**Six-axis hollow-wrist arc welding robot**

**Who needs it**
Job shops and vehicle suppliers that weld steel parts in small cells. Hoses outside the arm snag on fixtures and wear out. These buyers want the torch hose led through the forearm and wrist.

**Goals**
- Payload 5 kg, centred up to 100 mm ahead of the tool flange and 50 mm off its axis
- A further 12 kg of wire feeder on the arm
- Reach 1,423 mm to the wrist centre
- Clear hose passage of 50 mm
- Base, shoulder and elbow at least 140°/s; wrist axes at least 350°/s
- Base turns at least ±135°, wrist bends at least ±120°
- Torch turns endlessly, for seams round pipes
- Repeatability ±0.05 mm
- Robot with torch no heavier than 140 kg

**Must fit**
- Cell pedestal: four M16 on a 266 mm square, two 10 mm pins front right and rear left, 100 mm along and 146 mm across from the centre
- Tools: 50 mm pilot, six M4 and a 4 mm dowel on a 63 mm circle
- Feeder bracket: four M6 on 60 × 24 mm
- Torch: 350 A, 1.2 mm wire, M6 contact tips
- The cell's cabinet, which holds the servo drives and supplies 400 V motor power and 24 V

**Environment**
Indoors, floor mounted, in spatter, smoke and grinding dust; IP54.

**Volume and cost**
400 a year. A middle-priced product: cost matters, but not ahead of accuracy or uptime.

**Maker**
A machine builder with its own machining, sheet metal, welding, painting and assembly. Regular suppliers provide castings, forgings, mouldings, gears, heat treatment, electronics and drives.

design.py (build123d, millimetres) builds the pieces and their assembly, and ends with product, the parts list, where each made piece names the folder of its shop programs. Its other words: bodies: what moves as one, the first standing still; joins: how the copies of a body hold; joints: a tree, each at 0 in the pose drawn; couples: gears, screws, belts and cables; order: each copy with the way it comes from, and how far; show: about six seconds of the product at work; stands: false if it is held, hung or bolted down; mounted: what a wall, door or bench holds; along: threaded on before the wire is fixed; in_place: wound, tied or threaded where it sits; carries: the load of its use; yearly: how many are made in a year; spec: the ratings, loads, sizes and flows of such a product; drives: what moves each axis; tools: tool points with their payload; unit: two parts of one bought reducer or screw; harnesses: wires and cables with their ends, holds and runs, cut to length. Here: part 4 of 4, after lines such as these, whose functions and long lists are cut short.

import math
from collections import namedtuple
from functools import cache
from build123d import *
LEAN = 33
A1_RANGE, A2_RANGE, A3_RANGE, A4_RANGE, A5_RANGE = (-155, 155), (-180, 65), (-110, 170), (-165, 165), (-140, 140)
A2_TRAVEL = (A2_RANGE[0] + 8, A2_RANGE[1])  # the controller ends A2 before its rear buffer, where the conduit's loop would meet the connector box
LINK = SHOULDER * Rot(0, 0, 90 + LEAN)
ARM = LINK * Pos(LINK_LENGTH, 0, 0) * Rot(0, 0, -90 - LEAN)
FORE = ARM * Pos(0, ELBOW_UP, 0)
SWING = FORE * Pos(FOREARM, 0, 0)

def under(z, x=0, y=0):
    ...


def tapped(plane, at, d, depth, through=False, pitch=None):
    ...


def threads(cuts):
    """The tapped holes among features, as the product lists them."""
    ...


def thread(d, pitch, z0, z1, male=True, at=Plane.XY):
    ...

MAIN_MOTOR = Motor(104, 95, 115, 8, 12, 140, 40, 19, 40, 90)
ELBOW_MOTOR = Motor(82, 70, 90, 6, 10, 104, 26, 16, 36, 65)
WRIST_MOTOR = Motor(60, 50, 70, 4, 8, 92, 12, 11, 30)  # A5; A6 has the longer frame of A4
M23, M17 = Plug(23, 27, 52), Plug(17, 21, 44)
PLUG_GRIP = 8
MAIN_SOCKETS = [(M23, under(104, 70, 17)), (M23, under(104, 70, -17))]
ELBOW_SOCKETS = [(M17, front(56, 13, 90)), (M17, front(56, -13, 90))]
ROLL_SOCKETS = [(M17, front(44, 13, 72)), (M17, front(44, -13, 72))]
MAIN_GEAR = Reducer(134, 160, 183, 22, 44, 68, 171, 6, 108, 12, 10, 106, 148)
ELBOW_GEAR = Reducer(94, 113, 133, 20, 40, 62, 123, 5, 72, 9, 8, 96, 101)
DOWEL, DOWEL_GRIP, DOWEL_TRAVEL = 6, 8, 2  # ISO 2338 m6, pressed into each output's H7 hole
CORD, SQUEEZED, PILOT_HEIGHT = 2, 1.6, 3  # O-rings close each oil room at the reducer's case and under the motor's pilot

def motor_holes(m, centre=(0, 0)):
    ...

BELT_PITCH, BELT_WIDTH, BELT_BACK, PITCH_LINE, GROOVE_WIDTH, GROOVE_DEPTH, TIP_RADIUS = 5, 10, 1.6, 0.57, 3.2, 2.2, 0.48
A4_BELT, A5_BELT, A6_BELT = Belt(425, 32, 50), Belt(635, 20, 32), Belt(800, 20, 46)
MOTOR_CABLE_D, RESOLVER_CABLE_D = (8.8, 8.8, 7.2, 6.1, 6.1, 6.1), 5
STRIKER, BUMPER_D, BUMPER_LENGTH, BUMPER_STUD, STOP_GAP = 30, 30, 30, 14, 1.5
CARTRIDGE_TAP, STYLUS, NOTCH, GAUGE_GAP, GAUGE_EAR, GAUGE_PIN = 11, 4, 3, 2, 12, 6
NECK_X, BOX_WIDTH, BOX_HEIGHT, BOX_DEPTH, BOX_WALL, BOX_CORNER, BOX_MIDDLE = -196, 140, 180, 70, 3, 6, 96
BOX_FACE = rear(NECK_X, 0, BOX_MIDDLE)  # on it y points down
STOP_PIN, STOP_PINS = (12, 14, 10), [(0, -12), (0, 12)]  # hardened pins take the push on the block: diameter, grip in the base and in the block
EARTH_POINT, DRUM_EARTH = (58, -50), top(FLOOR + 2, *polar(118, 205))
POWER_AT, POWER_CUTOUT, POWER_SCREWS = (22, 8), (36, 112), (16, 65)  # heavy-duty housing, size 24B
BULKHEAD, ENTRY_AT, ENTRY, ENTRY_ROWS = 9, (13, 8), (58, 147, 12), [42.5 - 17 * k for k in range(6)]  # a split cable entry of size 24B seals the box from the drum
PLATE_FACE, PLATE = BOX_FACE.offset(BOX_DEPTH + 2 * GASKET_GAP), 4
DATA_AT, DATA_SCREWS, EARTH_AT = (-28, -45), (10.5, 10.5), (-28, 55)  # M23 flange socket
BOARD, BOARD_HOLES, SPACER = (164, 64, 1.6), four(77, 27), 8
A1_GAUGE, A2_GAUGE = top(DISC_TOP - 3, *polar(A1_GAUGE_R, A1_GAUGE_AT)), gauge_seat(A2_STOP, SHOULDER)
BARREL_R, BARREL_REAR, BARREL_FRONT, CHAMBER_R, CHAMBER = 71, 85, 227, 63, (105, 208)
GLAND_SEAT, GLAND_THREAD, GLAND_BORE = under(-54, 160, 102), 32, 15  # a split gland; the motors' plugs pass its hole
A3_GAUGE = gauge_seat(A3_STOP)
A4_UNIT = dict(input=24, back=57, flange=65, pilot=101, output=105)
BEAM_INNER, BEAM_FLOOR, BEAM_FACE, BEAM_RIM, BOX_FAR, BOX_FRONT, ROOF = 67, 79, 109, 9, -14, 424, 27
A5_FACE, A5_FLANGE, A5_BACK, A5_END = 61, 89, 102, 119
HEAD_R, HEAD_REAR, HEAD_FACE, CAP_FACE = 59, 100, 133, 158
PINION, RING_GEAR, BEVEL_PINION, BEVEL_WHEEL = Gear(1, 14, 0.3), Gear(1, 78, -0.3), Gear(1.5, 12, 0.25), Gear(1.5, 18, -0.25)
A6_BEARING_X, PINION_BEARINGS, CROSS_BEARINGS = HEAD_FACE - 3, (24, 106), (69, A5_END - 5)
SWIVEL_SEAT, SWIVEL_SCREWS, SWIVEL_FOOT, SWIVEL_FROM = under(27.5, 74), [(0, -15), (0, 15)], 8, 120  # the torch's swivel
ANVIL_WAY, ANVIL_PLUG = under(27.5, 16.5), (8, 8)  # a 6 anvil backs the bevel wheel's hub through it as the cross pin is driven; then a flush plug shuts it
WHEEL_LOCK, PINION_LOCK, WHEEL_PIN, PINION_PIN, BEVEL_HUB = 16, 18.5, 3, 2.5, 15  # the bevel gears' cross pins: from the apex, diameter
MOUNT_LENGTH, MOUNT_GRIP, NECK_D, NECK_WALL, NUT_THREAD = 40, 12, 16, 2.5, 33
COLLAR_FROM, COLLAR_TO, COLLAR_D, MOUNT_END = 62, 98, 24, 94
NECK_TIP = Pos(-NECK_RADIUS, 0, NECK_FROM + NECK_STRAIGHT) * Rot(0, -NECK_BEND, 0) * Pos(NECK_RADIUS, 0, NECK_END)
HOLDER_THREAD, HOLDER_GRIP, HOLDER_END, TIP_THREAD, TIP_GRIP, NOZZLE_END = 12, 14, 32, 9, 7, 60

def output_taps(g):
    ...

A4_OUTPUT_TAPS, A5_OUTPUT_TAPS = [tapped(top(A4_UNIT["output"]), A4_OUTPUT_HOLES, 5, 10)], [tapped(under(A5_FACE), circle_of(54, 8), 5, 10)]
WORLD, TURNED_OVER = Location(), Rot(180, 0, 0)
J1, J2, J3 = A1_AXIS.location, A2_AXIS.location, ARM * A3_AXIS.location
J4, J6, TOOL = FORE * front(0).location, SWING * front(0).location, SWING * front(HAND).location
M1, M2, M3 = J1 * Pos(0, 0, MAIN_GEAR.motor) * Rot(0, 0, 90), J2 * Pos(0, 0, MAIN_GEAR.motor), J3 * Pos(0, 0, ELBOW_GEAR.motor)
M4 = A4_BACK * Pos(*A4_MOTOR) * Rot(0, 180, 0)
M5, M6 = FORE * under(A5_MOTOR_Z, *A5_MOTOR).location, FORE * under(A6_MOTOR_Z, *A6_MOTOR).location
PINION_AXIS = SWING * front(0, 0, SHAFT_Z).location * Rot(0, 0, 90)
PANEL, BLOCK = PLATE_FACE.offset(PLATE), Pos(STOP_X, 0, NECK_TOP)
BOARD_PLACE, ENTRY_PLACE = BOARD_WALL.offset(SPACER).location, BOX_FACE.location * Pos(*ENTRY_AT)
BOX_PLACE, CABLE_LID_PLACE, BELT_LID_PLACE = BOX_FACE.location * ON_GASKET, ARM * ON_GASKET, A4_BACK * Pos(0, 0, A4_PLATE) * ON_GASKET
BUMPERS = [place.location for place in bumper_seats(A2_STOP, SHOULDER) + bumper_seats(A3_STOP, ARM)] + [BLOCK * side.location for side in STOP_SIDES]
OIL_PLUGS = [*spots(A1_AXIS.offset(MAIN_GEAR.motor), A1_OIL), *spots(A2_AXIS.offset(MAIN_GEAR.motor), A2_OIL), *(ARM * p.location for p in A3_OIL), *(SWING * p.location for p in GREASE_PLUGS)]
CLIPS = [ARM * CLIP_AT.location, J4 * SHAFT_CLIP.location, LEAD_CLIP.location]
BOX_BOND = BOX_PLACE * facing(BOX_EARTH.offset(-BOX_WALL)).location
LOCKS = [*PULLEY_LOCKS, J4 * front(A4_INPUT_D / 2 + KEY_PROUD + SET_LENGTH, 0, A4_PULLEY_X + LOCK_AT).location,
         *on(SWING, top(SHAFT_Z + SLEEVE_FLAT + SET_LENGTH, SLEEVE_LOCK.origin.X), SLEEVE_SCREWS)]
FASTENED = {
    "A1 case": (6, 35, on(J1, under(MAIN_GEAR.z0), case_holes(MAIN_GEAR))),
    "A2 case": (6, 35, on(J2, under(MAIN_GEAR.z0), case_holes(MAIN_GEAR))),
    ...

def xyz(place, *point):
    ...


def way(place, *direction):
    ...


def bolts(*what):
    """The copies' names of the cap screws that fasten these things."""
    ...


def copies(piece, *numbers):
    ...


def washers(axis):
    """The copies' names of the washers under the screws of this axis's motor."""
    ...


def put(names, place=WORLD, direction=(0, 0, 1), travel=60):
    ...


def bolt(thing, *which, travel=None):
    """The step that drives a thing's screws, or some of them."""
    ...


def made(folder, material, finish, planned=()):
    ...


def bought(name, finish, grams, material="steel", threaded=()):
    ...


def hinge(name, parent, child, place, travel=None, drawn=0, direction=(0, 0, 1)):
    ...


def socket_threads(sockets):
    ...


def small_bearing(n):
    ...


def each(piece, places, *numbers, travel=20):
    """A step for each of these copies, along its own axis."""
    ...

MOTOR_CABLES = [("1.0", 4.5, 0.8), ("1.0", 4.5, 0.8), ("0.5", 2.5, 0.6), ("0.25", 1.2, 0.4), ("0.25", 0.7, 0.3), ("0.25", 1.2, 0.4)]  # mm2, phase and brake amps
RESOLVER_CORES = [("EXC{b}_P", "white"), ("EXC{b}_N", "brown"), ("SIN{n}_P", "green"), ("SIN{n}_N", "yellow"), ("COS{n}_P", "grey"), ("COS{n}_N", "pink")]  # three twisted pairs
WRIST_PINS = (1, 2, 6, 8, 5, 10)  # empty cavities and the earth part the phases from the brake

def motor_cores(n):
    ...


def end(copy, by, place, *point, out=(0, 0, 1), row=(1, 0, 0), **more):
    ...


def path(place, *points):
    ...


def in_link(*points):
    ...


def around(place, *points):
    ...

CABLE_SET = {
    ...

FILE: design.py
    "runs": [*([f"x{n}", 100, xyz(ENTRY_PLACE, 42, y, 38), f"j{n}", 8, f"k{n}", length, "neck"] for n, (y, length) in enumerate(zip(ENTRY_ROWS, (114, 118, 124, 132, 143, 156)), 1)),
             *([f"r{n}", 85, f"l{n}", length, "neck"] for n, length in enumerate((123, 126, 132, 140, 153, 169), 1)),
             ["g1", 112, [-112, 10, 22], "neck"],
             {"via": ["neck", 51, "c1", 735, *around(WORLD, (120, 90, 36), (122, 55, 32), (122, 20, 30), (122, -20, 34), (122, -48, 62), (122, -58, 112), (122, -48, 162), (122, -20, 188), (120, 20, 190)),
                      "c2", 25, "column"], "cover": "spiral"},
             ["column", 145, [-6, 112, 214], [-20, 104, 238], "m1"], ["column", 138, [2, 110, 214], [-6, 104, 240], "e1"],
             {"via": ["column", 225, [-6, 122, 216], [-12, 120, 248], [22, 104, 284], [66, 80, 294], "p3"], "cover": "braid"},
             ["p3", 135, [108, 62, 387], "m2"], ["p3", 100, [108, 62, 353], "e2"], ["p3", 65, "g2"],
             {"via": ["column", 172, *around(WORLD, (118, 108, 224)), "c3", 134, *around(WORLD, (106, 186, 258)), "c4", 800, [0, -122, 258], [110, -158, 262], [172, -170, 320],
                      *in_link((42, 8), (150, 16), (245, 70)), "s1", 272, *in_link((328, 212), (382, 240), (432, 216)), "s2"], "cover": "conduit 23"},
             {"via": ["s2", 445, *in_link((465, 95), (508, 25)), *path(LINK, (560, -38, 168), (596, -92, 124)), "spout"], "cover": "sleeve"},  # a slim sleeve in place of conduit over A3
             ["s2", 128, *in_link((450, 100)), "g3"],
             ["spout", 110, *path(ARM, (160, 135, 63), (180, 140, 63)), "g4"],
             {"via": ["spout", 165, *path(ARM, (148, 112, 45), (154, 102, 5)), "gland"], "cover": "braid"},
             *(["gland", length, *path(ARM, (160, 40, -115)), f"{k}3"] for k, length in (("m", 180), ("e", 165))),
             *(["gland", length, *path(ARM, (200, 85, -135), (230, 150, -125)), f"{k}4"] for k, length in (("m", 320), ("e", 325))),
             {"via": ["spout", 215, *path(ARM, (160, 135, 61), (183, 180, 61), (172, 218, 61), (141, 221, 61)), "p1", 1030, *around(J4, *((46, 90 + 45 * k, 121 + 1.55 * k) for k in range(1, 27))),
                      "p2", 118, *path(J4, (32, -22, 186), (39, -2, 205), (39, 0, 225)), "nose"], "cover": "braid"},  # three and a half turns round the A4 shaft, which wind up and open like a spring
             *(["nose", 155, *path(FORE, (300, 50, -34)), f"{k}5"] for k in "me"),
             *(["nose", length, name] for name, length in (("m6", 73), ("e6", 85), ("g5", 55)))],
    "wires": [*([net, f"x{n}.{k}", f"j{n}.{k}", f"{MOTOR_CABLES[n - 1][0]} mm2 600 V {colour}", amps] for n in range(1, 7) for k, (net, colour, amps) in motor_cores(n)),
              *(["PE", f"g{n}.1", f"g{n + 1}.1", f"{size} mm2 flex green-yellow"] for n, size in enumerate((4, 4, 4, 2.5), 1))],
    "cables": [*({"kind": f"6x{size} screened robot cable 600 V", "d": d, "from": f"j{n}", "to": f"m{n}",
                  "cores": [[net, str(k), str(WRIST_PINS[k - 1] if n > 4 else k), colour, amps] for k, (net, colour, amps) in motor_cores(n)]}
                 for n, ((size, *_), d) in enumerate(zip(MOTOR_CABLES, MOTOR_CABLE_D), 1)),
               *({"kind": "7x0.14 screened robot cable, three twisted pairs and drain", "d": RESOLVER_CABLE_D, "from": f"r{n}", "to": f"e{n}",
                  "cores": [*([net.format(n=n, b=(n + 1) // 2), str(k), str(k), colour, 0.04] for k, (net, colour) in enumerate(RESOLVER_CORES, 1)), ["SCREEN", "7", "7", "black", 0]]} for n in range(1, 7))]}
DATA_LEAD = {
    "name": "Data lead", "after": "@box",
    "ends": {"board": {"board": "Resolver board-1", "ref": "J7"}, "socket": end("Data socket-1", "solder", PANEL.location, *DATA_AT, -10, out=(0, 0, -1), pitch=3)},
    "runs": [{"via": ["board", 150, [-225, -20, 165], [-215, -5, 145], "socket"], "cover": "twisted"}],
    "wires": [[net, f"board.{k}", f"socket.{k}", f"AWG24 {colour}", amps] for k, (net, colour, amps) in enumerate((("+24V", "red", 0.4), ("GND", "black", 0.4), ("BUS_A", "green", 0.05), ("BUS_B", "yellow", 0.05)), 1)]}
EARTH_LEAD = {
    "name": "Earth lead", "after": "@box",
    "ends": {"base": end(bolts("earth")[0], "ring M6", BOX_FACE.location, *EARTH_POINT, 0, out=(0, 1, 0), row=(0, 0, 1)),
             "stud": end(bolts("earth stud")[0], "ring M8", PLATE_FACE.location, *EARTH_AT, 0, out=(0, -1, 0), row=(0, 0, -1)),
             "box": end(bolts("box earth")[0], "ring M4", BOX_BOND, out=(0, 1, 0), row=(0, 0, 1))},
    "runs": [["base", 190, [-228, 48, 125], [-240, 0, 90], "stud"], ["base", 70, "box"]],
    "wires": [["PE", "base.1", "stud.1", "4 mm2 green-yellow"], ["PE", "base.1", "box.1", "1.5 mm2 flex green-yellow"]]}
SOCKET_EARTH = {
    "name": "Socket earth", "after": "Earth nut-1",
    "ends": {"socket": end("Motor socket-1", "ferrule", PANEL.location, POWER_AT[0], POWER_AT[1] + POWER_CUTOUT[1] / 2 - 2, -9, out=(0, 1, 0)),
             "stud": end(bolts("earth stud")[0], "ring M8", PLATE_FACE.location, *EARTH_AT, -1, out=(0.8, 0.6, 0), row=(0, 0, -1))},
    "runs": [["socket", 58, "stud"]],
    "wires": [["PE", "socket.1", "stud.1", "2.5 mm2 flex green-yellow"]]}
# The torch cable goes on to the cell's wire feeder: 50 mm2 of copper round the gas hose and the wire's liner, rated 150 C, screwed into the swivel by its power pin
TORCH_HOSE = {
    "name": "Torch hose",
    "ends": {"feeder": {"by": "open", "body": "arm", "at": xyz(J4, 0, 0, 14), "out": way(J4)}, "torch": end("Swivel body-1", "fitting", J6, 0, 0, SWIVEL_FROM, out=(0, 0, -1))},
    "runs": [{"via": ["feeder", 758, *path(FORE, (250, 0, -10), (410, 14, -58), (510, 42, -68), (620, 26, -32)), "torch"], "cover": "sleeve"}],
    "cables": [{"kind": "MIG torch robot cable with gas and wire liner", "d": 16, "from": "feeder", "to": "torch", "amps": 350}]}


ORANGE, BLACK, SLATE, ALLOY, BAR = "#f47a20 paint", "#17171b paint", "#474b59 paint", "aluminium A356", "aluminium 6061-T6"
MAIN_RATIO, ELBOW_RATIO, WAVE_RATIO = 161, 126, 50
MAIN_REDUCER = f"cycloidal reducer size 60N, {MAIN_RATIO}:1, 600 Nm, with angular contact bearings, oil seal and input gear"
ELBOW_REDUCER = f"cycloidal reducer size 25N, {ELBOW_RATIO}:1, 245 Nm, with angular contact bearings, oil seal and input gear"
A4_REDUCER = f"strain wave reducer size 32, large bore, {WAVE_RATIO}:1, 43 Nm, sealed, with crossed roller bearing"
A5_REDUCER = f"strain wave reducer size 20, hollow shaft, {WAVE_RATIO}:1, 25 Nm, sealed, with crossed roller bearing"
SWIVEL = "rotary coupling for a MIG torch, 350 A, gas and wire, insulated"
SERVO = "AC servo motor 400 V {} with resolver, shaft seal and 24 V brake"
MAIN_SERVO, ELBOW_SERVO = SERVO.format("2 kW 4.8 Nm 4500 rpm"), SERVO.format("1 kW 2.4 Nm 5000 rpm")
ROLL_SERVO, WRIST_SERVO = SERVO.format("400 W 1.3 Nm 6000 rpm"), SERVO.format("200 W 0.64 Nm 6000 rpm")
FLANGE_TAPS = threads([tapped(under(0), motor_holes(WRIST_MOTOR), 4, WRIST_MOTOR.flange)])
BACK = (0, 0, -1)

product = {
    "name": "Six-axis hollow-wrist arc welding robot",
    "yearly": 400,
    "pieces": {
        "Base": made("base", "ductile iron", BLACK),
        "Connector box": made("connector_box", "mild steel S235", BLACK),
        "Connector plate": made("connector_plate", "mild steel S235", BLACK),
        "Resolver board": made("resolver_board", "FR4", "green"),
        "Stop block": made("stop_block", "steel C45", "blackened steel"),
        "Column": made("column", ALLOY, ORANGE, thread(8, 1.25, 0, -CARTRIDGE_TAP, False, A1_GAUGE) + thread(8, 1.25, 0, -GAUGE_EAR, False, A2_GAUGE)),
        "Cable hood": made("cable_hood", "steel DC01", ORANGE),
        "Slot seal": made("slot_seal", "silicone", "black rubber"),
        "Slot frame": made("slot_frame", "steel DC01", ORANGE),
        "Mastering cartridge": made("mastering_cartridge", "stainless steel 303", "stainless steel", thread(8, 1.25, -2.5, -9)),
        "Link arm": made("link_arm", ALLOY, ORANGE),
        "Lower link cover": made("lower_link_cover", ALLOY, ORANGE),
        "Upper link cover": made("upper_link_cover", ALLOY, ORANGE),
        "A2 pressure ring": made("a2_pressure_ring", "steel C45", "blackened steel"),
        "A3 pressure ring": made("a3_pressure_ring", "steel C45", "blackened steel"),
        "Arm": made("arm", ALLOY, ORANGE, thread(8, 1.25, 0, -GAUGE_EAR, False, A3_GAUGE)),
        "Cable cover": made("cable_cover", "PC-ABS", "#474b59 plastic"),
        "Spout saddle": made("spout_saddle", "PA12", "#474b59 plastic"),
        "A4 shaft": made("a4_shaft", "aluminium 7075-T6", "aluminium"),
        "Guide pipe": made("guide_pipe", BAR, "#202024 paint"),
        "Bearing retainer": made("bearing_retainer", BAR, "aluminium"),
        "Motor plate": made("motor_plate", BAR, ORANGE),
        "Belt cover": made("belt_cover", ALLOY, ORANGE),
        "A4 motor pulley": made("a4_motor_pulley", BAR, "aluminium"),
        "A4 pulley": made("a4_pulley", BAR, "aluminium"),
        "Wrist housing": made("wrist_housing", ALLOY, ORANGE),
        **{f"{name} gasket": made(f"{name.lower()}_gasket", "rubber NBR", "black rubber") for name in ("Box", "Cable", "Belt", "Wrist", "Motor", "Cap")},
        "Wrist cover": made("wrist_cover", ALLOY, SLATE),
        "Motor cover": made("motor_cover", ALLOY, ORANGE),
        "Wrist motor pulley": made("wrist_motor_pulley", BAR, "aluminium"),
        "A5 pulley": made("a5_pulley", BAR, "aluminium"),
        "A6 pulley": made("a6_pulley", BAR, "aluminium"),
        "Cross shaft": made("cross_shaft", "alloy steel 42CrMo4", "steel"),
        "Pulley spacer": made("pulley_spacer", "free-cutting steel 11SMnPb30", "steel"),
        "Swing frame": made("swing_frame", ALLOY, ORANGE),
        "Pinion shaft": made("pinion_shaft", "alloy steel 42CrMo4", "steel"),
        "Bearing sleeve": made("bearing_sleeve", "free-cutting steel 11SMnPb30", "steel"),
        "Ring gear": made("ring_gear", "alloy steel 42CrMo4", "steel"),
        "A6 cap": made("a6_cap", BAR, ORANGE),
        "Tool flange": made("tool_flange", "stainless steel 303", "stainless steel"),
        "Torch mount": made("torch_mount", BAR, "aluminium", thread(NUT_THREAD, 1.5, 84, MOUNT_END)),
        "Neck collar": made("neck_collar", "phenolic laminate", "brown plastic"),
        "Neck nut": made("neck_nut", "brass C360", "nickel", thread(NUT_THREAD, 1.5, 85, MOUNT_END + 1, False)),
        "Torch neck": made("torch_neck", "copper", "nickel", thread(HOLDER_THREAD, 1, 0, -HOLDER_GRIP - 2, False, Plane(NECK_TIP))),
        "Tip holder": made("tip_holder", "brass C360", "brass", thread(HOLDER_THREAD, 1, -2, -HOLDER_GRIP) + thread(14, 1, 5, 15)),
        "Main reducer case": bought(MAIN_REDUCER, ORANGE, 3300),
        "Main reducer output": bought(MAIN_REDUCER, "steel", 5600, threaded=threads(output_taps(MAIN_GEAR))),
        "Main reducer input": bought(MAIN_REDUCER, "steel", 300),
        "A3 reducer case": bought(ELBOW_REDUCER, ORANGE, 1500),
        "A3 reducer output": bought(ELBOW_REDUCER, "steel", 2300, threaded=threads(output_taps(ELBOW_GEAR))),
        "A3 reducer input": bought(ELBOW_REDUCER, "steel", 250),
        "A4 reducer case": bought(A4_REDUCER, ORANGE, 1500),
        "A4 reducer output": bought(A4_REDUCER, "steel", 1000, threaded=threads(A4_OUTPUT_TAPS)),
        "A4 wave generator": bought(A4_REDUCER, "steel", 480),
        "A5 reducer case": bought(A5_REDUCER, "steel", 450),
        "A5 reducer output": bought(A5_REDUCER, "steel", 400, threaded=threads(A5_OUTPUT_TAPS)),
        "A5 wave generator": bought(A5_REDUCER, "steel", 190),
        "Main motor": bought(MAIN_SERVO, BLACK, 5600, threaded=socket_threads(MAIN_SOCKETS)),
        "Main rotor": bought(MAIN_SERVO, "steel", 1500),
        "A3 motor": bought(ELBOW_SERVO, BLACK, 2900, threaded=socket_threads(ELBOW_SOCKETS)),
        "A3 rotor": bought(ELBOW_SERVO, "steel", 700),
        "A4 motor": bought(ROLL_SERVO, BLACK, 1400, threaded=FLANGE_TAPS + socket_threads(ROLL_SOCKETS)),
        "A4 rotor": bought(ROLL_SERVO, "steel", 380),
        "Wrist motor": bought(WRIST_SERVO, BLACK, 1000, threaded=FLANGE_TAPS),
        "Wrist rotor": bought(WRIST_SERVO, "steel", 300),
        "A6 motor": bought(ROLL_SERVO + ", Micro-Fit sockets", BLACK, 1300, threaded=FLANGE_TAPS),
        "A6 rotor": bought(ROLL_SERVO + ", Micro-Fit sockets", "steel", 380),
        **{f"{axis} belt": bought(f"toothed belt HTD {b.length}-5M-{BELT_WIDTH}", "black rubber", b.length // 28, "rubber") for axis, b in (("A4", A4_BELT), ("A5", A5_BELT), ("A6", A6_BELT))},
        "Bevel pinion": bought("stock bevel gear, module 1.5, 12 teeth, hardened", "steel", 15),
        "Bevel wheel": bought("stock bevel gear, module 1.5, 18 teeth, hardened", "steel", 26),
        "Wheel pin": bought(f"coiled pin ISO 8750 {WHEEL_PIN}x14", "steel", 0.6),
        "Pinion pin": bought(f"coiled pin ISO 8750 {PINION_PIN}x14", "steel", 0.4),
        "A4 bearing inner ring": bought("ball bearing 61820-2RS 100x125x13", "steel", 120),
        "A4 bearing outer ring": bought("ball bearing 61820-2RS 100x125x13", "steel", 200),
        "A6 bearing inner ring": bought("crossed roller bearing RA7008 70x86x8", "steel", 40),
        "A6 bearing outer ring": bought("crossed roller bearing RA7008 70x86x8", "steel", 60),
        "Small bearing inner ring": {"bought": "BEARING 6800"},
        "Small bearing outer ring": {"bought": "BEARING 6800"},
        "Tail bearing inner ring": {"bought": "BEARING 698"},
        "Tail bearing outer ring": {"bought": "BEARING 698"},
        "Drum seal": bought("axial lip seal 282x292", "black rubber", 26, "rubber NBR"),
        "Pipe seal": bought("lip seal G 55x63x5", "black rubber", 5, "rubber NBR"),
        "Rear shaft seal": bought("radial shaft seal 55x63x5", "black rubber", 8, "rubber NBR"),
        "Front shaft seal": bought("radial shaft seal 75x90x8", "black rubber", 28, "rubber NBR"),
        "Main O-ring": {"bought": f"ORING {MAIN_GEAR.ring}x{CORD}"},
        "A3 O-ring": {"bought": f"ORING {ELBOW_GEAR.ring}x{CORD}"},
        "Main pilot O-ring": {"bought": f"ORING {MAIN_MOTOR.ring}x{CORD}"},
        "A3 pilot O-ring": {"bought": f"ORING {ELBOW_MOTOR.ring}x{CORD}"},
        "Oil plug": bought("magnetic screw plug DIN 908 M10x1 with seal", "zinc steel", 8, threaded=thread(10, 1, 0, -8)),
        "Anvil plug": bought("screw plug DIN 906 M8x1 with thread sealant", "zinc steel", 2, threaded=thread(ANVIL_PLUG[0], 1, 0, -ANVIL_PLUG[1])),  # its taper is drawn straight
        "End buffer": bought("stop buffer 30 x 30, polyurethane on a steel plate with M8 stud", "black plastic", 40, "TPU", thread(8, 1.25, 0, -BUMPER_STUD)),
        "Spout liner": bought("split clamp insert for 31 conduit", "black rubber", 11, "rubber NBR"),
        "Wire bush": bought("split cable bush 14x18x12", "black rubber", 2, "rubber NBR"),
        "Cable entry": bought("split EMC cable entry, size 24B, IP54, with conductive inserts for twelve screened cables", "grey plastic", 130, "PA6"),
        "Conduit clamp": bought("hinged conduit clamp 31", "black plastic", 11, "PA6"),
        "Cable clip": bought("hinged cable clip 14", "black plastic", 2, "PA6"),
        "Cable gland": bought("split cable gland M32x1.5 with four-hole insert", "black plastic", 26, "PA6", thread(GLAND_THREAD, 1.5, 0, -10)),
        "Motor socket": bought("heavy-duty bulkhead socket size 24B, 46 ways (40 fitted) and earth, 500 V 16 A", "grey paint", 260, "aluminium"),
        "Data socket": bought("M23 flange socket, 12 pins", "nickel", 45, "brass"),
        **{f"M{k.thread} plug": bought(f"M{k.thread} round plug, 630 V, keyed, with screen clamp", "nickel", grams, "brass", thread(k.thread, 1, 0, -PLUG_GRIP, False)) for k, grams in ((M23, 110), (M17, 55))},
        "Board spacer": bought("hexagon spacer M3x8, male and female", "brass", 2, "brass", thread(3, 0.5, 0, -BOX_WALL) + thread(3, 0.5, SPACER, 2, False)),
        "Parallel key": bought("parallel key DIN 6885 A 3x3x8", "steel", 0.5),
        "End washer": bought("large washer 4.3x15x1", "zinc steel", 1.3),
        "Slot washer": {"bought": "ISO7089 M4"},
        "Flange dowel": {"bought": "ISO2338 4x10"},
        "Output dowel": {"bought": f"ISO2338 {DOWEL}x{2 * DOWEL_GRIP}"},
        "Stop pin": bought(f"hardened parallel pin ISO 8734 {STOP_PIN[0]}x{sum(STOP_PIN[1:])}", "steel", 21),
        "Earth nut": {"bought": "ISO4032 M8"},
        "Swivel body": bought(SWIVEL, "black plastic", 170, "brass"),
        "Swivel socket": bought(SWIVEL, "black plastic", 160, "brass"),
        "Neck liner": bought("spiral wire liner 1.6 x 4 for 1.2 wire", "steel", 15),
        "Neck jacket": bought("insulating sleeve 16 x 1, silicone on glass braid, 260 C", "#d2d2d8 plastic", 12, "silicone"),
        "Contact tip": bought("MIG contact tip M6, 1.2 wire", "copper", 10, "copper", thread(6, 1, HOLDER_END, HOLDER_END - TIP_GRIP)),
        "Gas nozzle": bought("MIG gas nozzle, insulated, M14x1", "#55555e paint", 40, "copper", thread(14, 1, 3, 15, False)),  # dark plated, with its thread in an insulating bush
        **{f"Set screw {size}": {"bought": f"ISO4026 {size}"} for size in ("M4x6", "M4x10")},
        **{f"Screw M{d}x{length}": {"bought": f"ISO4762 M{d}x{length}"} for d, length, _ in FASTENED.values()}},
    "bodies": {
        "base": ["Base-1", "Main reducer output-1"],
        "column": ["Column-1", "Cable hood-1", "Slot seal-1", "Slot frame-1", *copies("Conduit clamp", 2, 3, 4), *copies("M23 plug", 1, 2, 3, 4), *copies("Oil plug", 1, 2, 3, 4), "Cable clip-3",
                   *(c for piece in ("Main reducer case", "Main O-ring", "Main pilot O-ring", "Main motor", "Mastering cartridge", "End buffer") for c in copies(piece, 1, 2)),
                   *bolts("clamps")[1:], bolts("bonds")[1], *bolts("A1 case", "A2 case", "A1 motor", "A2 motor", "hood", "slot frame", "lead clip")],
        "link arm": ["Link arm-1", "Lower link cover-1", "Upper link cover-1", "Main reducer output-2", "A3 reducer output-1", "A2 pressure ring-1", "A3 pressure ring-1",
                     *copies("Spout liner", 1, 2), *copies("Output dowel", 2, 3), bolts("bonds")[2], *bolts("A2 output", "A3 output", "lower cover", "upper cover")],
        "arm": ["Arm-1", "Cable cover-1", "Cable gasket-1", "Spout saddle-1", "Cable gland-1", "Cable clip-1", "A3 reducer case-1", "A3 O-ring-1", "A3 pilot O-ring-1", "A3 motor-1", "A4 reducer case-1",
                "A4 bearing outer ring-1", "Bearing retainer-1", "Motor plate-1", "Belt cover-1", "Belt gasket-1", "Pipe seal-1", "A4 motor-1", "A4 belt-1", "Mastering cartridge-3",
                *copies("M17 plug", 1, 2, 3, 4), *copies("Oil plug", 5, 6), *copies("End buffer", 3, 4), *washers("A4"),
                bolts("bonds")[3], *bolts("A3 case", "A3 motor", "A4 motor", "A4 case", "cable cover", "saddle", "belt cover", "bearing ring", "arm clip")],
        "wrist": ["Wrist housing-1", "A4 reducer output-1", "A4 shaft-1", "Guide pipe-1", "A4 bearing inner ring-1", "Wrist gasket-1", "Wrist cover-1", "Motor gasket-1", "Motor cover-1", "A5 belt-1", "A6 belt-1",
                  "A5 reducer case-1", "Cable clip-2", "Wire bush-1", "Flange dowel-2", "Wrist motor-1", "A6 motor-1", *washers("A5"), *washers("A6"),
                  bolts("bonds")[4], *bolts("shaft clip", "A4 output", "wrist", "A5 motor", "A6 motor", "A5 case", "wrist cover", "motor cover")],
        "swing frame": ["Swing frame-1", "A5 reducer output-1", "Bearing sleeve-1", "A6 bearing outer ring-1", "Rear shaft seal-1", "Front shaft seal-1", "A6 cap-1", "Cap gasket-1", "Swivel body-1",
                        "Tail bearing outer ring-1", *copies("Small bearing outer ring", 1, 3), *copies("Set screw M4x6", 5, 6), *copies("Oil plug", 7, 8), "Anvil plug-1", *bolts("A5 output", "A6 cap", "swivel")],
        "flange": ["Tool flange-1", "Ring gear-1", "A6 bearing inner ring-1", "Flange dowel-1", "Torch mount-1", "Neck collar-1", "Neck nut-1", "Torch neck-1", "Neck jacket-1", "Tip holder-1", "Contact tip-1",
                   "Gas nozzle-1", "Swivel socket-1", "Neck liner-1", "Set screw M4x10-1", *bolts("ring gear", "torch")],
        "A1 rotor": ["Main rotor-1", "Main reducer input-1"],
        "A2 rotor": ["Main rotor-2", "Main reducer input-2"],
        "A3 rotor": ["A3 rotor-1", "A3 reducer input-1"],
        "A4 input": ["A4 wave generator-1", "A4 pulley-1", "Set screw M4x6-4"],
        "A4 rotor": ["A4 rotor-1", "A4 motor pulley-1", "Set screw M4x6-1"],
        "A5 input": ["A5 wave generator-1", "A5 pulley-1", "Small bearing outer ring-2"],
        "A5 rotor": ["Wrist rotor-1", "Wrist motor pulley-1", "Set screw M4x6-2"],
        "A6 pinion": ["Pinion shaft-1", "Bevel wheel-1", "Wheel pin-1", "Small bearing inner ring-3", "Tail bearing inner ring-1"],
        "A6 cross shaft": ["Cross shaft-1", "Bevel pinion-1", "Pinion pin-1", "A6 pulley-1", "Pulley spacer-1", "Parallel key-1", "End washer-1", *copies("Small bearing inner ring", 1, 2), *bolts("A6 pulley")],
        "A6 rotor": ["A6 rotor-1", "Wrist motor pulley-2", "Set screw M4x6-3"]},
    "joins": [
        ["Guide pipe-1", "A4 shaft-1", "press"], ["Flange dowel-1", "Tool flange-1", "press"], ["Flange dowel-2", "A4 shaft-1", "press"],
        *([f"Output dowel-{n}", output, "press"] for n, output in enumerate((*copies("Main reducer output", 1, 2), "A3 reducer output-1"), 1)),
        *([pin, "Base-1", "press"] for pin in copies("Stop pin", 1, 2)),
        ["Drum seal-1", "Base-1", "press"], ["Pipe seal-1", "Belt cover-1", "press"], ["Wire bush-1", "Wrist housing-1", "press"],
        ["A5 pulley-1", "A5 wave generator-1", "glue"],  # retaining compound keeps it on its shoulder; the key carries the torque
        *([pin, part, "press"] for pin, parts in (("Wheel pin-1", ("Bevel wheel-1", "Pinion shaft-1")), ("Pinion pin-1", ("Bevel pinion-1", "Cross shaft-1"))) for part in parts),
        ["Torch neck-1", "Swivel socket-1", "press"],  # it plugs into the socket's contact spring and seal, and pulls out by hand
        ["A4 bearing inner ring-1", "A4 shaft-1", "press"], ["A6 bearing inner ring-1", "Tool flange-1", "press"],
        ["Rear shaft seal-1", "Swing frame-1", "press"], ["Front shaft seal-1", "A6 cap-1", "press"], ["Neck collar-1", "Torch neck-1", "glue"],
        *([f"Small bearing inner ring-{n}", shaft, "press"] for n, shaft in enumerate(("Cross shaft-1", "Cross shaft-1", "Pinion shaft-1"), 1)), ["Tail bearing inner ring-1", "Pinion shaft-1", "press"],
        *([f"Small bearing outer ring-{n}", bore, "press"] for n, bore in enumerate(("A5 wave generator-1", "Bearing sleeve-1"), 2)), ["Tail bearing outer ring-1", "Bearing sleeve-1", "press"]],

    "joints": [
        hinge("A1", "base", "column", J1 * Pos(0, 0, MAIN_GEAR.z0), A1_RANGE, 0, BACK),
        hinge("A2", "column", "link arm", J2 * Pos(0, 0, MAIN_GEAR.z0), A2_TRAVEL, -90 - LEAN),
        hinge("A3", "link arm", "arm", J3 * Pos(0, 0, ELBOW_GEAR.z0), A3_RANGE, 90 + LEAN),  # behind -85 the controller keeps A4 out of 0 to 70, where the wrist's corner reaches the conduit's loop
        hinge("A4", "arm", "wrist", J4 * Pos(0, 0, BARREL_REAR), A4_RANGE),
        hinge("A5", "wrist", "swing frame", SWING * Pos(0, 0, BEAM_FLOOR), A5_RANGE, 0, BACK),
        hinge("A6", "swing frame", "flange", J6 * Pos(0, 0, HEAD_FACE)),
        hinge("A1 rotor", "column", "A1 rotor", M1), hinge("A2 rotor", "column", "A2 rotor", M2), hinge("A3 rotor", "arm", "A3 rotor", M3),
        hinge("A4 input", "arm", "A4 input", J4 * Pos(0, 0, A4_UNIT["flange"])), hinge("A4 rotor", "arm", "A4 rotor", M4),
        hinge("A5 input", "wrist", "A5 input", SWING * Pos(0, 0, A5_FLANGE), direction=BACK), hinge("A5 rotor", "wrist", "A5 rotor", M5),
        hinge("A6 pinion", "swing frame", "A6 pinion", PINION_AXIS * Pos(0, 0, PINION_BEARINGS[1])),
        hinge("A6 cross shaft", "swing frame", "A6 cross shaft", SWING * Pos(0, 0, CROSS_BEARINGS[0]), direction=BACK), hinge("A6 rotor", "wrist", "A6 rotor", M6)],
    "couples": [
        {"follows": "A1 rotor", "drive": "A1", "ratio": MAIN_RATIO, "between": ["Main reducer input-1", "Main reducer output-1"], "unit": True},
        {"follows": "A2 rotor", "drive": "A2", "ratio": MAIN_RATIO, "between": ["Main reducer input-2", "Main reducer output-2"], "unit": True},
        {"follows": "A3 rotor", "drive": "A3", "ratio": -ELBOW_RATIO, "between": ["A3 reducer input-1", "A3 reducer output-1"], "unit": True},
        {"follows": "A4 input", "drive": "A4", "ratio": -WAVE_RATIO, "between": ["A4 wave generator-1", "A4 reducer output-1"], "unit": True},
        {"follows": "A4 rotor", "drive": "A4 input", "between": ["A4 motor pulley-1", "A4 pulley-1"], "belt": "A4 belt-1"},
        {"follows": "A5 input", "drive": "A5", "ratio": -WAVE_RATIO, "between": ["A5 wave generator-1", "A5 reducer output-1"], "unit": True},
        {"follows": "A5 rotor", "drive": "A5 input", "between": ["Wrist motor pulley-1", "A5 pulley-1"], "belt": "A5 belt-1"},
        {"follows": "A6 pinion", "drive": "A6", "ratio": -RING_GEAR.teeth / PINION.teeth, "between": ["Pinion shaft-1", "Ring gear-1"]},
        {"follows": "A6 cross shaft", "drive": "A6 pinion", "ratio": BEVEL_WHEEL.teeth / BEVEL_PINION.teeth, "between": ["Bevel pinion-1", "Bevel wheel-1"]},
        {"follows": "A6 rotor", "drive": "A6 cross shaft", "between": ["Wrist motor pulley-2", "A6 pulley-1"], "belt": "A6 belt-1"}],  # a swing of A5 turns this train too, and the controller takes that out
    "drives": [
        {"joint": "A1", "by": ["Main motor-1", "Main rotor-1"], "rated": 600, "peak": 1500, "speed": 156, "brake": True},
        {"joint": "A2", "by": ["Main motor-2", "Main rotor-2"], "rated": 600, "peak": 1500, "speed": 156, "brake": True},
        {"joint": "A3", "by": ["A3 motor-1", "A3 rotor-1"], "rated": 240, "peak": 600, "speed": 227, "brake": True},
        {"joint": "A4", "by": ["A4 motor-1", "A4 rotor-1"], "rated": 43, "peak": 110, "speed": 390, "brake": True},
        {"joint": "A5", "by": ["Wrist motor-1", "Wrist rotor-1"], "rated": 25, "peak": 56, "speed": 390, "brake": True},
        {"joint": "A6", "by": ["A6 motor-1", "A6 rotor-1"], "rated": 15, "peak": 25, "speed": 858, "brake": True, "with": "A5"}],  # the peak is what the pinion's front bearing bears
    "tools": [{"on": "Tool flange-1", "at": xyz(TOOL), "payload_kg": 5}],
    "order": [
        {"put": ["Base-1"]}, put("Drum seal-1", travel=90), put("Conduit clamp-1", travel=210), bolt("clamps", 0), bolt("bonds", 0), bolt("earth"),
        *({"group": f"A{n} reducer", "steps": [  # the anvil stands under the output's rear face
            {"put": [name.format(part) for part in ("output", "case", "input")]}, put(f"Output dowel-{n}", axis, BACK, 20)]}
          for n, (name, axis) in enumerate((("Main reducer {}-1", J1), ("Main reducer {}-2", J2), ("A3 reducer {}-1", J3)), 1)),
        {"group": "column", "steps": [
            {"put": ["Column-1"]}, *each("End buffer", BUMPERS, 1, 2),
            *(step for n, axis in ((1, J1), (2, J2)) for step in (
                put(f"Main O-ring-{n}", axis, BACK), put(f"@A{n} reducer", axis, BACK, 110), bolt(f"A{n} case"))),
            put("Conduit clamp-2", direction=BACK), bolt("clamps", 1), put("Slot seal-1"), put("Slot frame-1"), bolt("slot frame")]},
        put("@column", travel=100), bolt("A1 output"),
        put(copies("Oil plug", 1, 2), travel=75), put(copies("Oil plug", 3, 4), J2, travel=20),
        *(step for n, place in ((1, M1), (2, M2)) for step in (
            put(f"Main pilot O-ring-{n}", place, travel=110), put([f"Main motor-{n}", f"Main rotor-{n}"], place, travel=110), bolt(f"A{n} motor"), put(copies("M23 plug", 2 * n - 1, 2 * n), place, BACK, 12))),
        put("Mastering cartridge-1", travel=15), put("Mastering cartridge-2", A2_GAUGE.location, travel=15),
        put(copies("Stop pin", 1, 2)), put("Stop block-1"), bolt("stop block"), *each("End buffer", BUMPERS, 5, 6),
        put(copies("Conduit clamp", 3, 4)), bolt("clamps", 2, 3), put("Cable clip-3", CLIPS[2]), bolt("lead clip"), bolt("bonds", 1),
        {"group": "link arm", "steps": [
            {"put": ["Link arm-1"]}, put(copies("Spout liner", 1, 2), LINK), bolt("bonds", 2)]},
        put("@link arm", LINK, travel=130), put("A2 pressure ring-1", LINK), bolt("A2 output"),
        {"group": "A4 unit", "steps": [
            {"put": ["A4 shaft-1"]}, put("Guide pipe-1", J4, BACK), put("Flange dowel-2", J4), put(["A4 reducer case-1", "A4 reducer output-1", "A4 wave generator-1"], J4, BACK, 100),
            bolt("A4 output", travel=145), put("Cable clip-2", CLIPS[1]), bolt("shaft clip")]},
        {"group": "arm", "steps": [
            {"put": ["Arm-1"]}, put("A3 O-ring-1", ARM), put("@A3 reducer", ARM, travel=100), bolt("A3 case"), *each("End buffer", BUMPERS, 3, 4),
            *each("Oil plug", OIL_PLUGS, 5, 6), put("Mastering cartridge-3", ARM * A3_GAUGE.location, travel=15), put("Cable gland-1", ARM, BACK),
            put("A3 pilot O-ring-1", M3), put(["A3 motor-1", "A3 rotor-1"], M3), bolt("A3 motor"), put(copies("M17 plug", 1, 2), M3, (1, 0, 0), 12),
            put("@A4 unit", J4, BACK, 170), put(["A4 bearing inner ring-1", "A4 bearing outer ring-1"], J4), put("Bearing retainer-1", J4), bolt("bearing ring"),
            put("Cable gasket-1", ARM), put(["Cable clip-1", "Spout saddle-1"], ARM), bolt("arm clip"), bolt("saddle"), bolt("bonds", 3),
            put("Motor plate-1", J4, BACK), bolt("A4 case"), put(["A4 motor-1", "A4 rotor-1"], M4), put(washers("A4"), J4, BACK), bolt("A4 motor"), put(copies("M17 plug", 3, 4), M4, (1, 0, 0), 12),
            put("A4 motor pulley-1", J4, BACK), put("Set screw M4x6-1", LOCKS[0]), put("A4 belt-1", J4, BACK), put("A4 pulley-1", J4, BACK),
            put("Set screw M4x6-4", LOCKS[3]), put("Belt gasket-1", J4, BACK), put("Belt cover-1", J4, BACK), put("Pipe seal-1", J4, BACK), bolt("belt cover")]},
        put("@arm", ARM, BACK), put("A3 pressure ring-1", LINK), bolt("A3 output"),
        {"group": "cross shaft", "steps": [
            {"put": ["Cross shaft-1"]}, put(small_bearing(1), SWING, BACK), put("Bevel pinion-1", SWING, BACK), put("Pinion pin-1", SWING, (1, 0, 0), 20)]},
        {"group": "A5 unit", "steps": [
            {"put": ["A5 reducer case-1", "A5 reducer output-1", "A5 wave generator-1"]}, put("A5 pulley-1", SWING), put("@cross shaft", SWING, BACK, 80), put(small_bearing(2), SWING),
            put("Pulley spacer-1", SWING), put("Parallel key-1", SWING, (1, 0, 0), 10)]},
        *({"group": f"A{n + 4} drive", "steps": [
            {"put": [f"{name} motor-1", f"{name} rotor-1"]}, put(f"Wrist motor pulley-{n}", FORE), *each("Set screw M4x6", LOCKS, n + 1)]} for n, name in ((1, "Wrist"), (2, "A6"))),
        {"group": "pinion shaft", "steps": [
            {"put": ["Bearing sleeve-1"]}, put(small_bearing(3), J6), put("Pinion shaft-1", J6, travel=110), put(["Tail bearing inner ring-1", "Tail bearing outer ring-1"], J6, BACK)]},
        {"group": "flange", "steps": [
            {"put": ["A6 cap-1"]}, put("Front shaft seal-1", J6), put(["A6 bearing inner ring-1", "A6 bearing outer ring-1"], J6, BACK), put("Tool flange-1", J6),
            put("Ring gear-1", J6, BACK), bolt("ring gear"), put("Flange dowel-1", J6)]},
        {"group": "swing frame", "steps": [
            {"put": ["Swing frame-1"]}, put("Rear shaft seal-1", J6), put("@pinion shaft", J6, travel=140), put(copies("Set screw M4x6", 5, 6), SWING, travel=15),
            {"put": ["Bevel wheel-1"], "path": [way(SWING, -17, 0, 0), way(SWING, 0, 0, 40)]}, put("Wheel pin-1", SWING, travel=30), put("Anvil plug-1", SWING, BACK, 15),
            put("Cap gasket-1", J6), put("@flange", J6), bolt("A6 cap"), *each("Oil plug", OIL_PLUGS, 7, 8)]},
        put("Wrist housing-1", J4), bolt("wrist"), {"put": ["Wire bush-1"], "path": [way(FORE, 13, 0, 0), way(FORE, 0, 20, 0), way(FORE, 0, 0, -60)]},
        bolt("bonds", 4), put("@A5 unit", SWING, travel=70), bolt("A5 case"), put("@swing frame", SWING, BACK), bolt("A5 output"),
        *(step for axis in ("A5", "A6") for step in (put(f"@{axis} drive", FORE, BACK, 160), put(washers(axis), FORE), bolt(f"{axis} motor"), put(f"{axis} belt-1", FORE))),
        put("A6 pulley-1", SWING), put("End washer-1", SWING), bolt("A6 pulley"),
        put("Wrist gasket-1", FORE), put("Wrist cover-1", FORE), bolt("wrist cover"),
        put("Cable entry-1", BOX_PLACE), bolt("cable entry"), put("Box gasket-1", BOX_PLACE),
        {"group": "box", "steps": [
            {"put": ["Connector box-1"]}, bolt("box earth"), put(copies("Board spacer", 1, 2, 3, 4), BOARD_PLACE, travel=15), put("Resolver board-1", BOARD_PLACE, travel=20), bolt("board")]},
        put("@box", BOX_PLACE), put("Box gasket-2", BOX_PLACE),
        {"group": "panel", "steps": [
            {"put": ["Connector plate-1"]}, put(["Motor socket-1", "Data socket-1"], PANEL.location), bolt("motor socket"), bolt("data socket"), bolt("earth stud"), put("Earth nut-1", PANEL.location)]},
        put("@panel", PANEL.location), bolt("box"),
        put("Cable hood-1"), bolt("hood"), put(["Lower link cover-1", "Upper link cover-1"], LINK), bolt("lower cover"), bolt("upper cover"),
        put("Cable cover-1", ARM), bolt("cable cover"), put("Motor gasket-1", FORE, BACK), put("Motor cover-1", FORE, BACK), bolt("motor cover"),
        {"put": ["Swivel body-1", "Swivel socket-1"], "path": [way(SWING, 0, 0, -4), way(SWING, -150, 0, 0), way(SWING, 0, 0, -60)]},
        put("Torch mount-1", TOOL), bolt("torch"), bolt("swivel"),  # the mount centres the swivel before its foot is screwed down
        {"group": "neck", "steps": [
            {"put": ["Torch neck-1"]}, {"put": ["Neck jacket-1"], "along": "Torch neck-1"}, put("Neck nut-1", TOOL, BACK, 120), put("Neck collar-1", TOOL, BACK, 90),
            *(put(name, TOOL * NECK_TIP) for name in ("Tip holder-1", "Contact tip-1", "Gas nozzle-1")), {"put": ["Neck liner-1"], "in_place": "threaded"}]},
        put("@neck", TOOL, travel=90), put("Set screw M4x10-1", TOOL, (1, 0, 0), 20)],
    "show": [
        {"move": {"A1": -35, "A2": 55, "A3": -38, "A4": 25, "A5": 45, "A6": -60}, "seconds": 1.6},
        {"move": {"A1": 0, "A2": 41, "A3": -19, "A4": 0, "A5": 38, "A6": 0}, "seconds": 1.3, "steady": True},
        {"move": {"A1": 35, "A2": 55, "A3": -38, "A4": -25, "A5": 45, "A6": 60}, "seconds": 1.3, "steady": True},
        {"move": {"A1": 60, "A2": 25, "A3": -35, "A4": -145, "A5": -70, "A6": 200}, "seconds": 1.2},
        {"move": {"A1": 0, "A2": 0, "A3": 0, "A4": 0, "A5": 0, "A6": 0}, "seconds": 1.3}],
    "harnesses": [CABLE_SET, DATA_LEAD, EARTH_LEAD, SOCKET_EARTH, TORCH_HOSE],
    "stands": False,
    "mounted": ["Base-1"],
    "carries": [{"on": ["Arm-1"], "newtons": 120}],  # 12 kg of wire feeder
    "spec": {"grams": 127000,  # 126 kg, and about 1 kg of torch
             "ip": 54,
             "mates": [["Tool flange-1", "PCD 63"]],
             "flows": [{"of": "argon", "bar": 0.2, "in": xyz(J6, 0, 0, SWIVEL_FROM + 10), "out": xyz(TOOL * NECK_TIP, 4.4, 0, NOZZLE_END - 2), "bore": 1}]}}
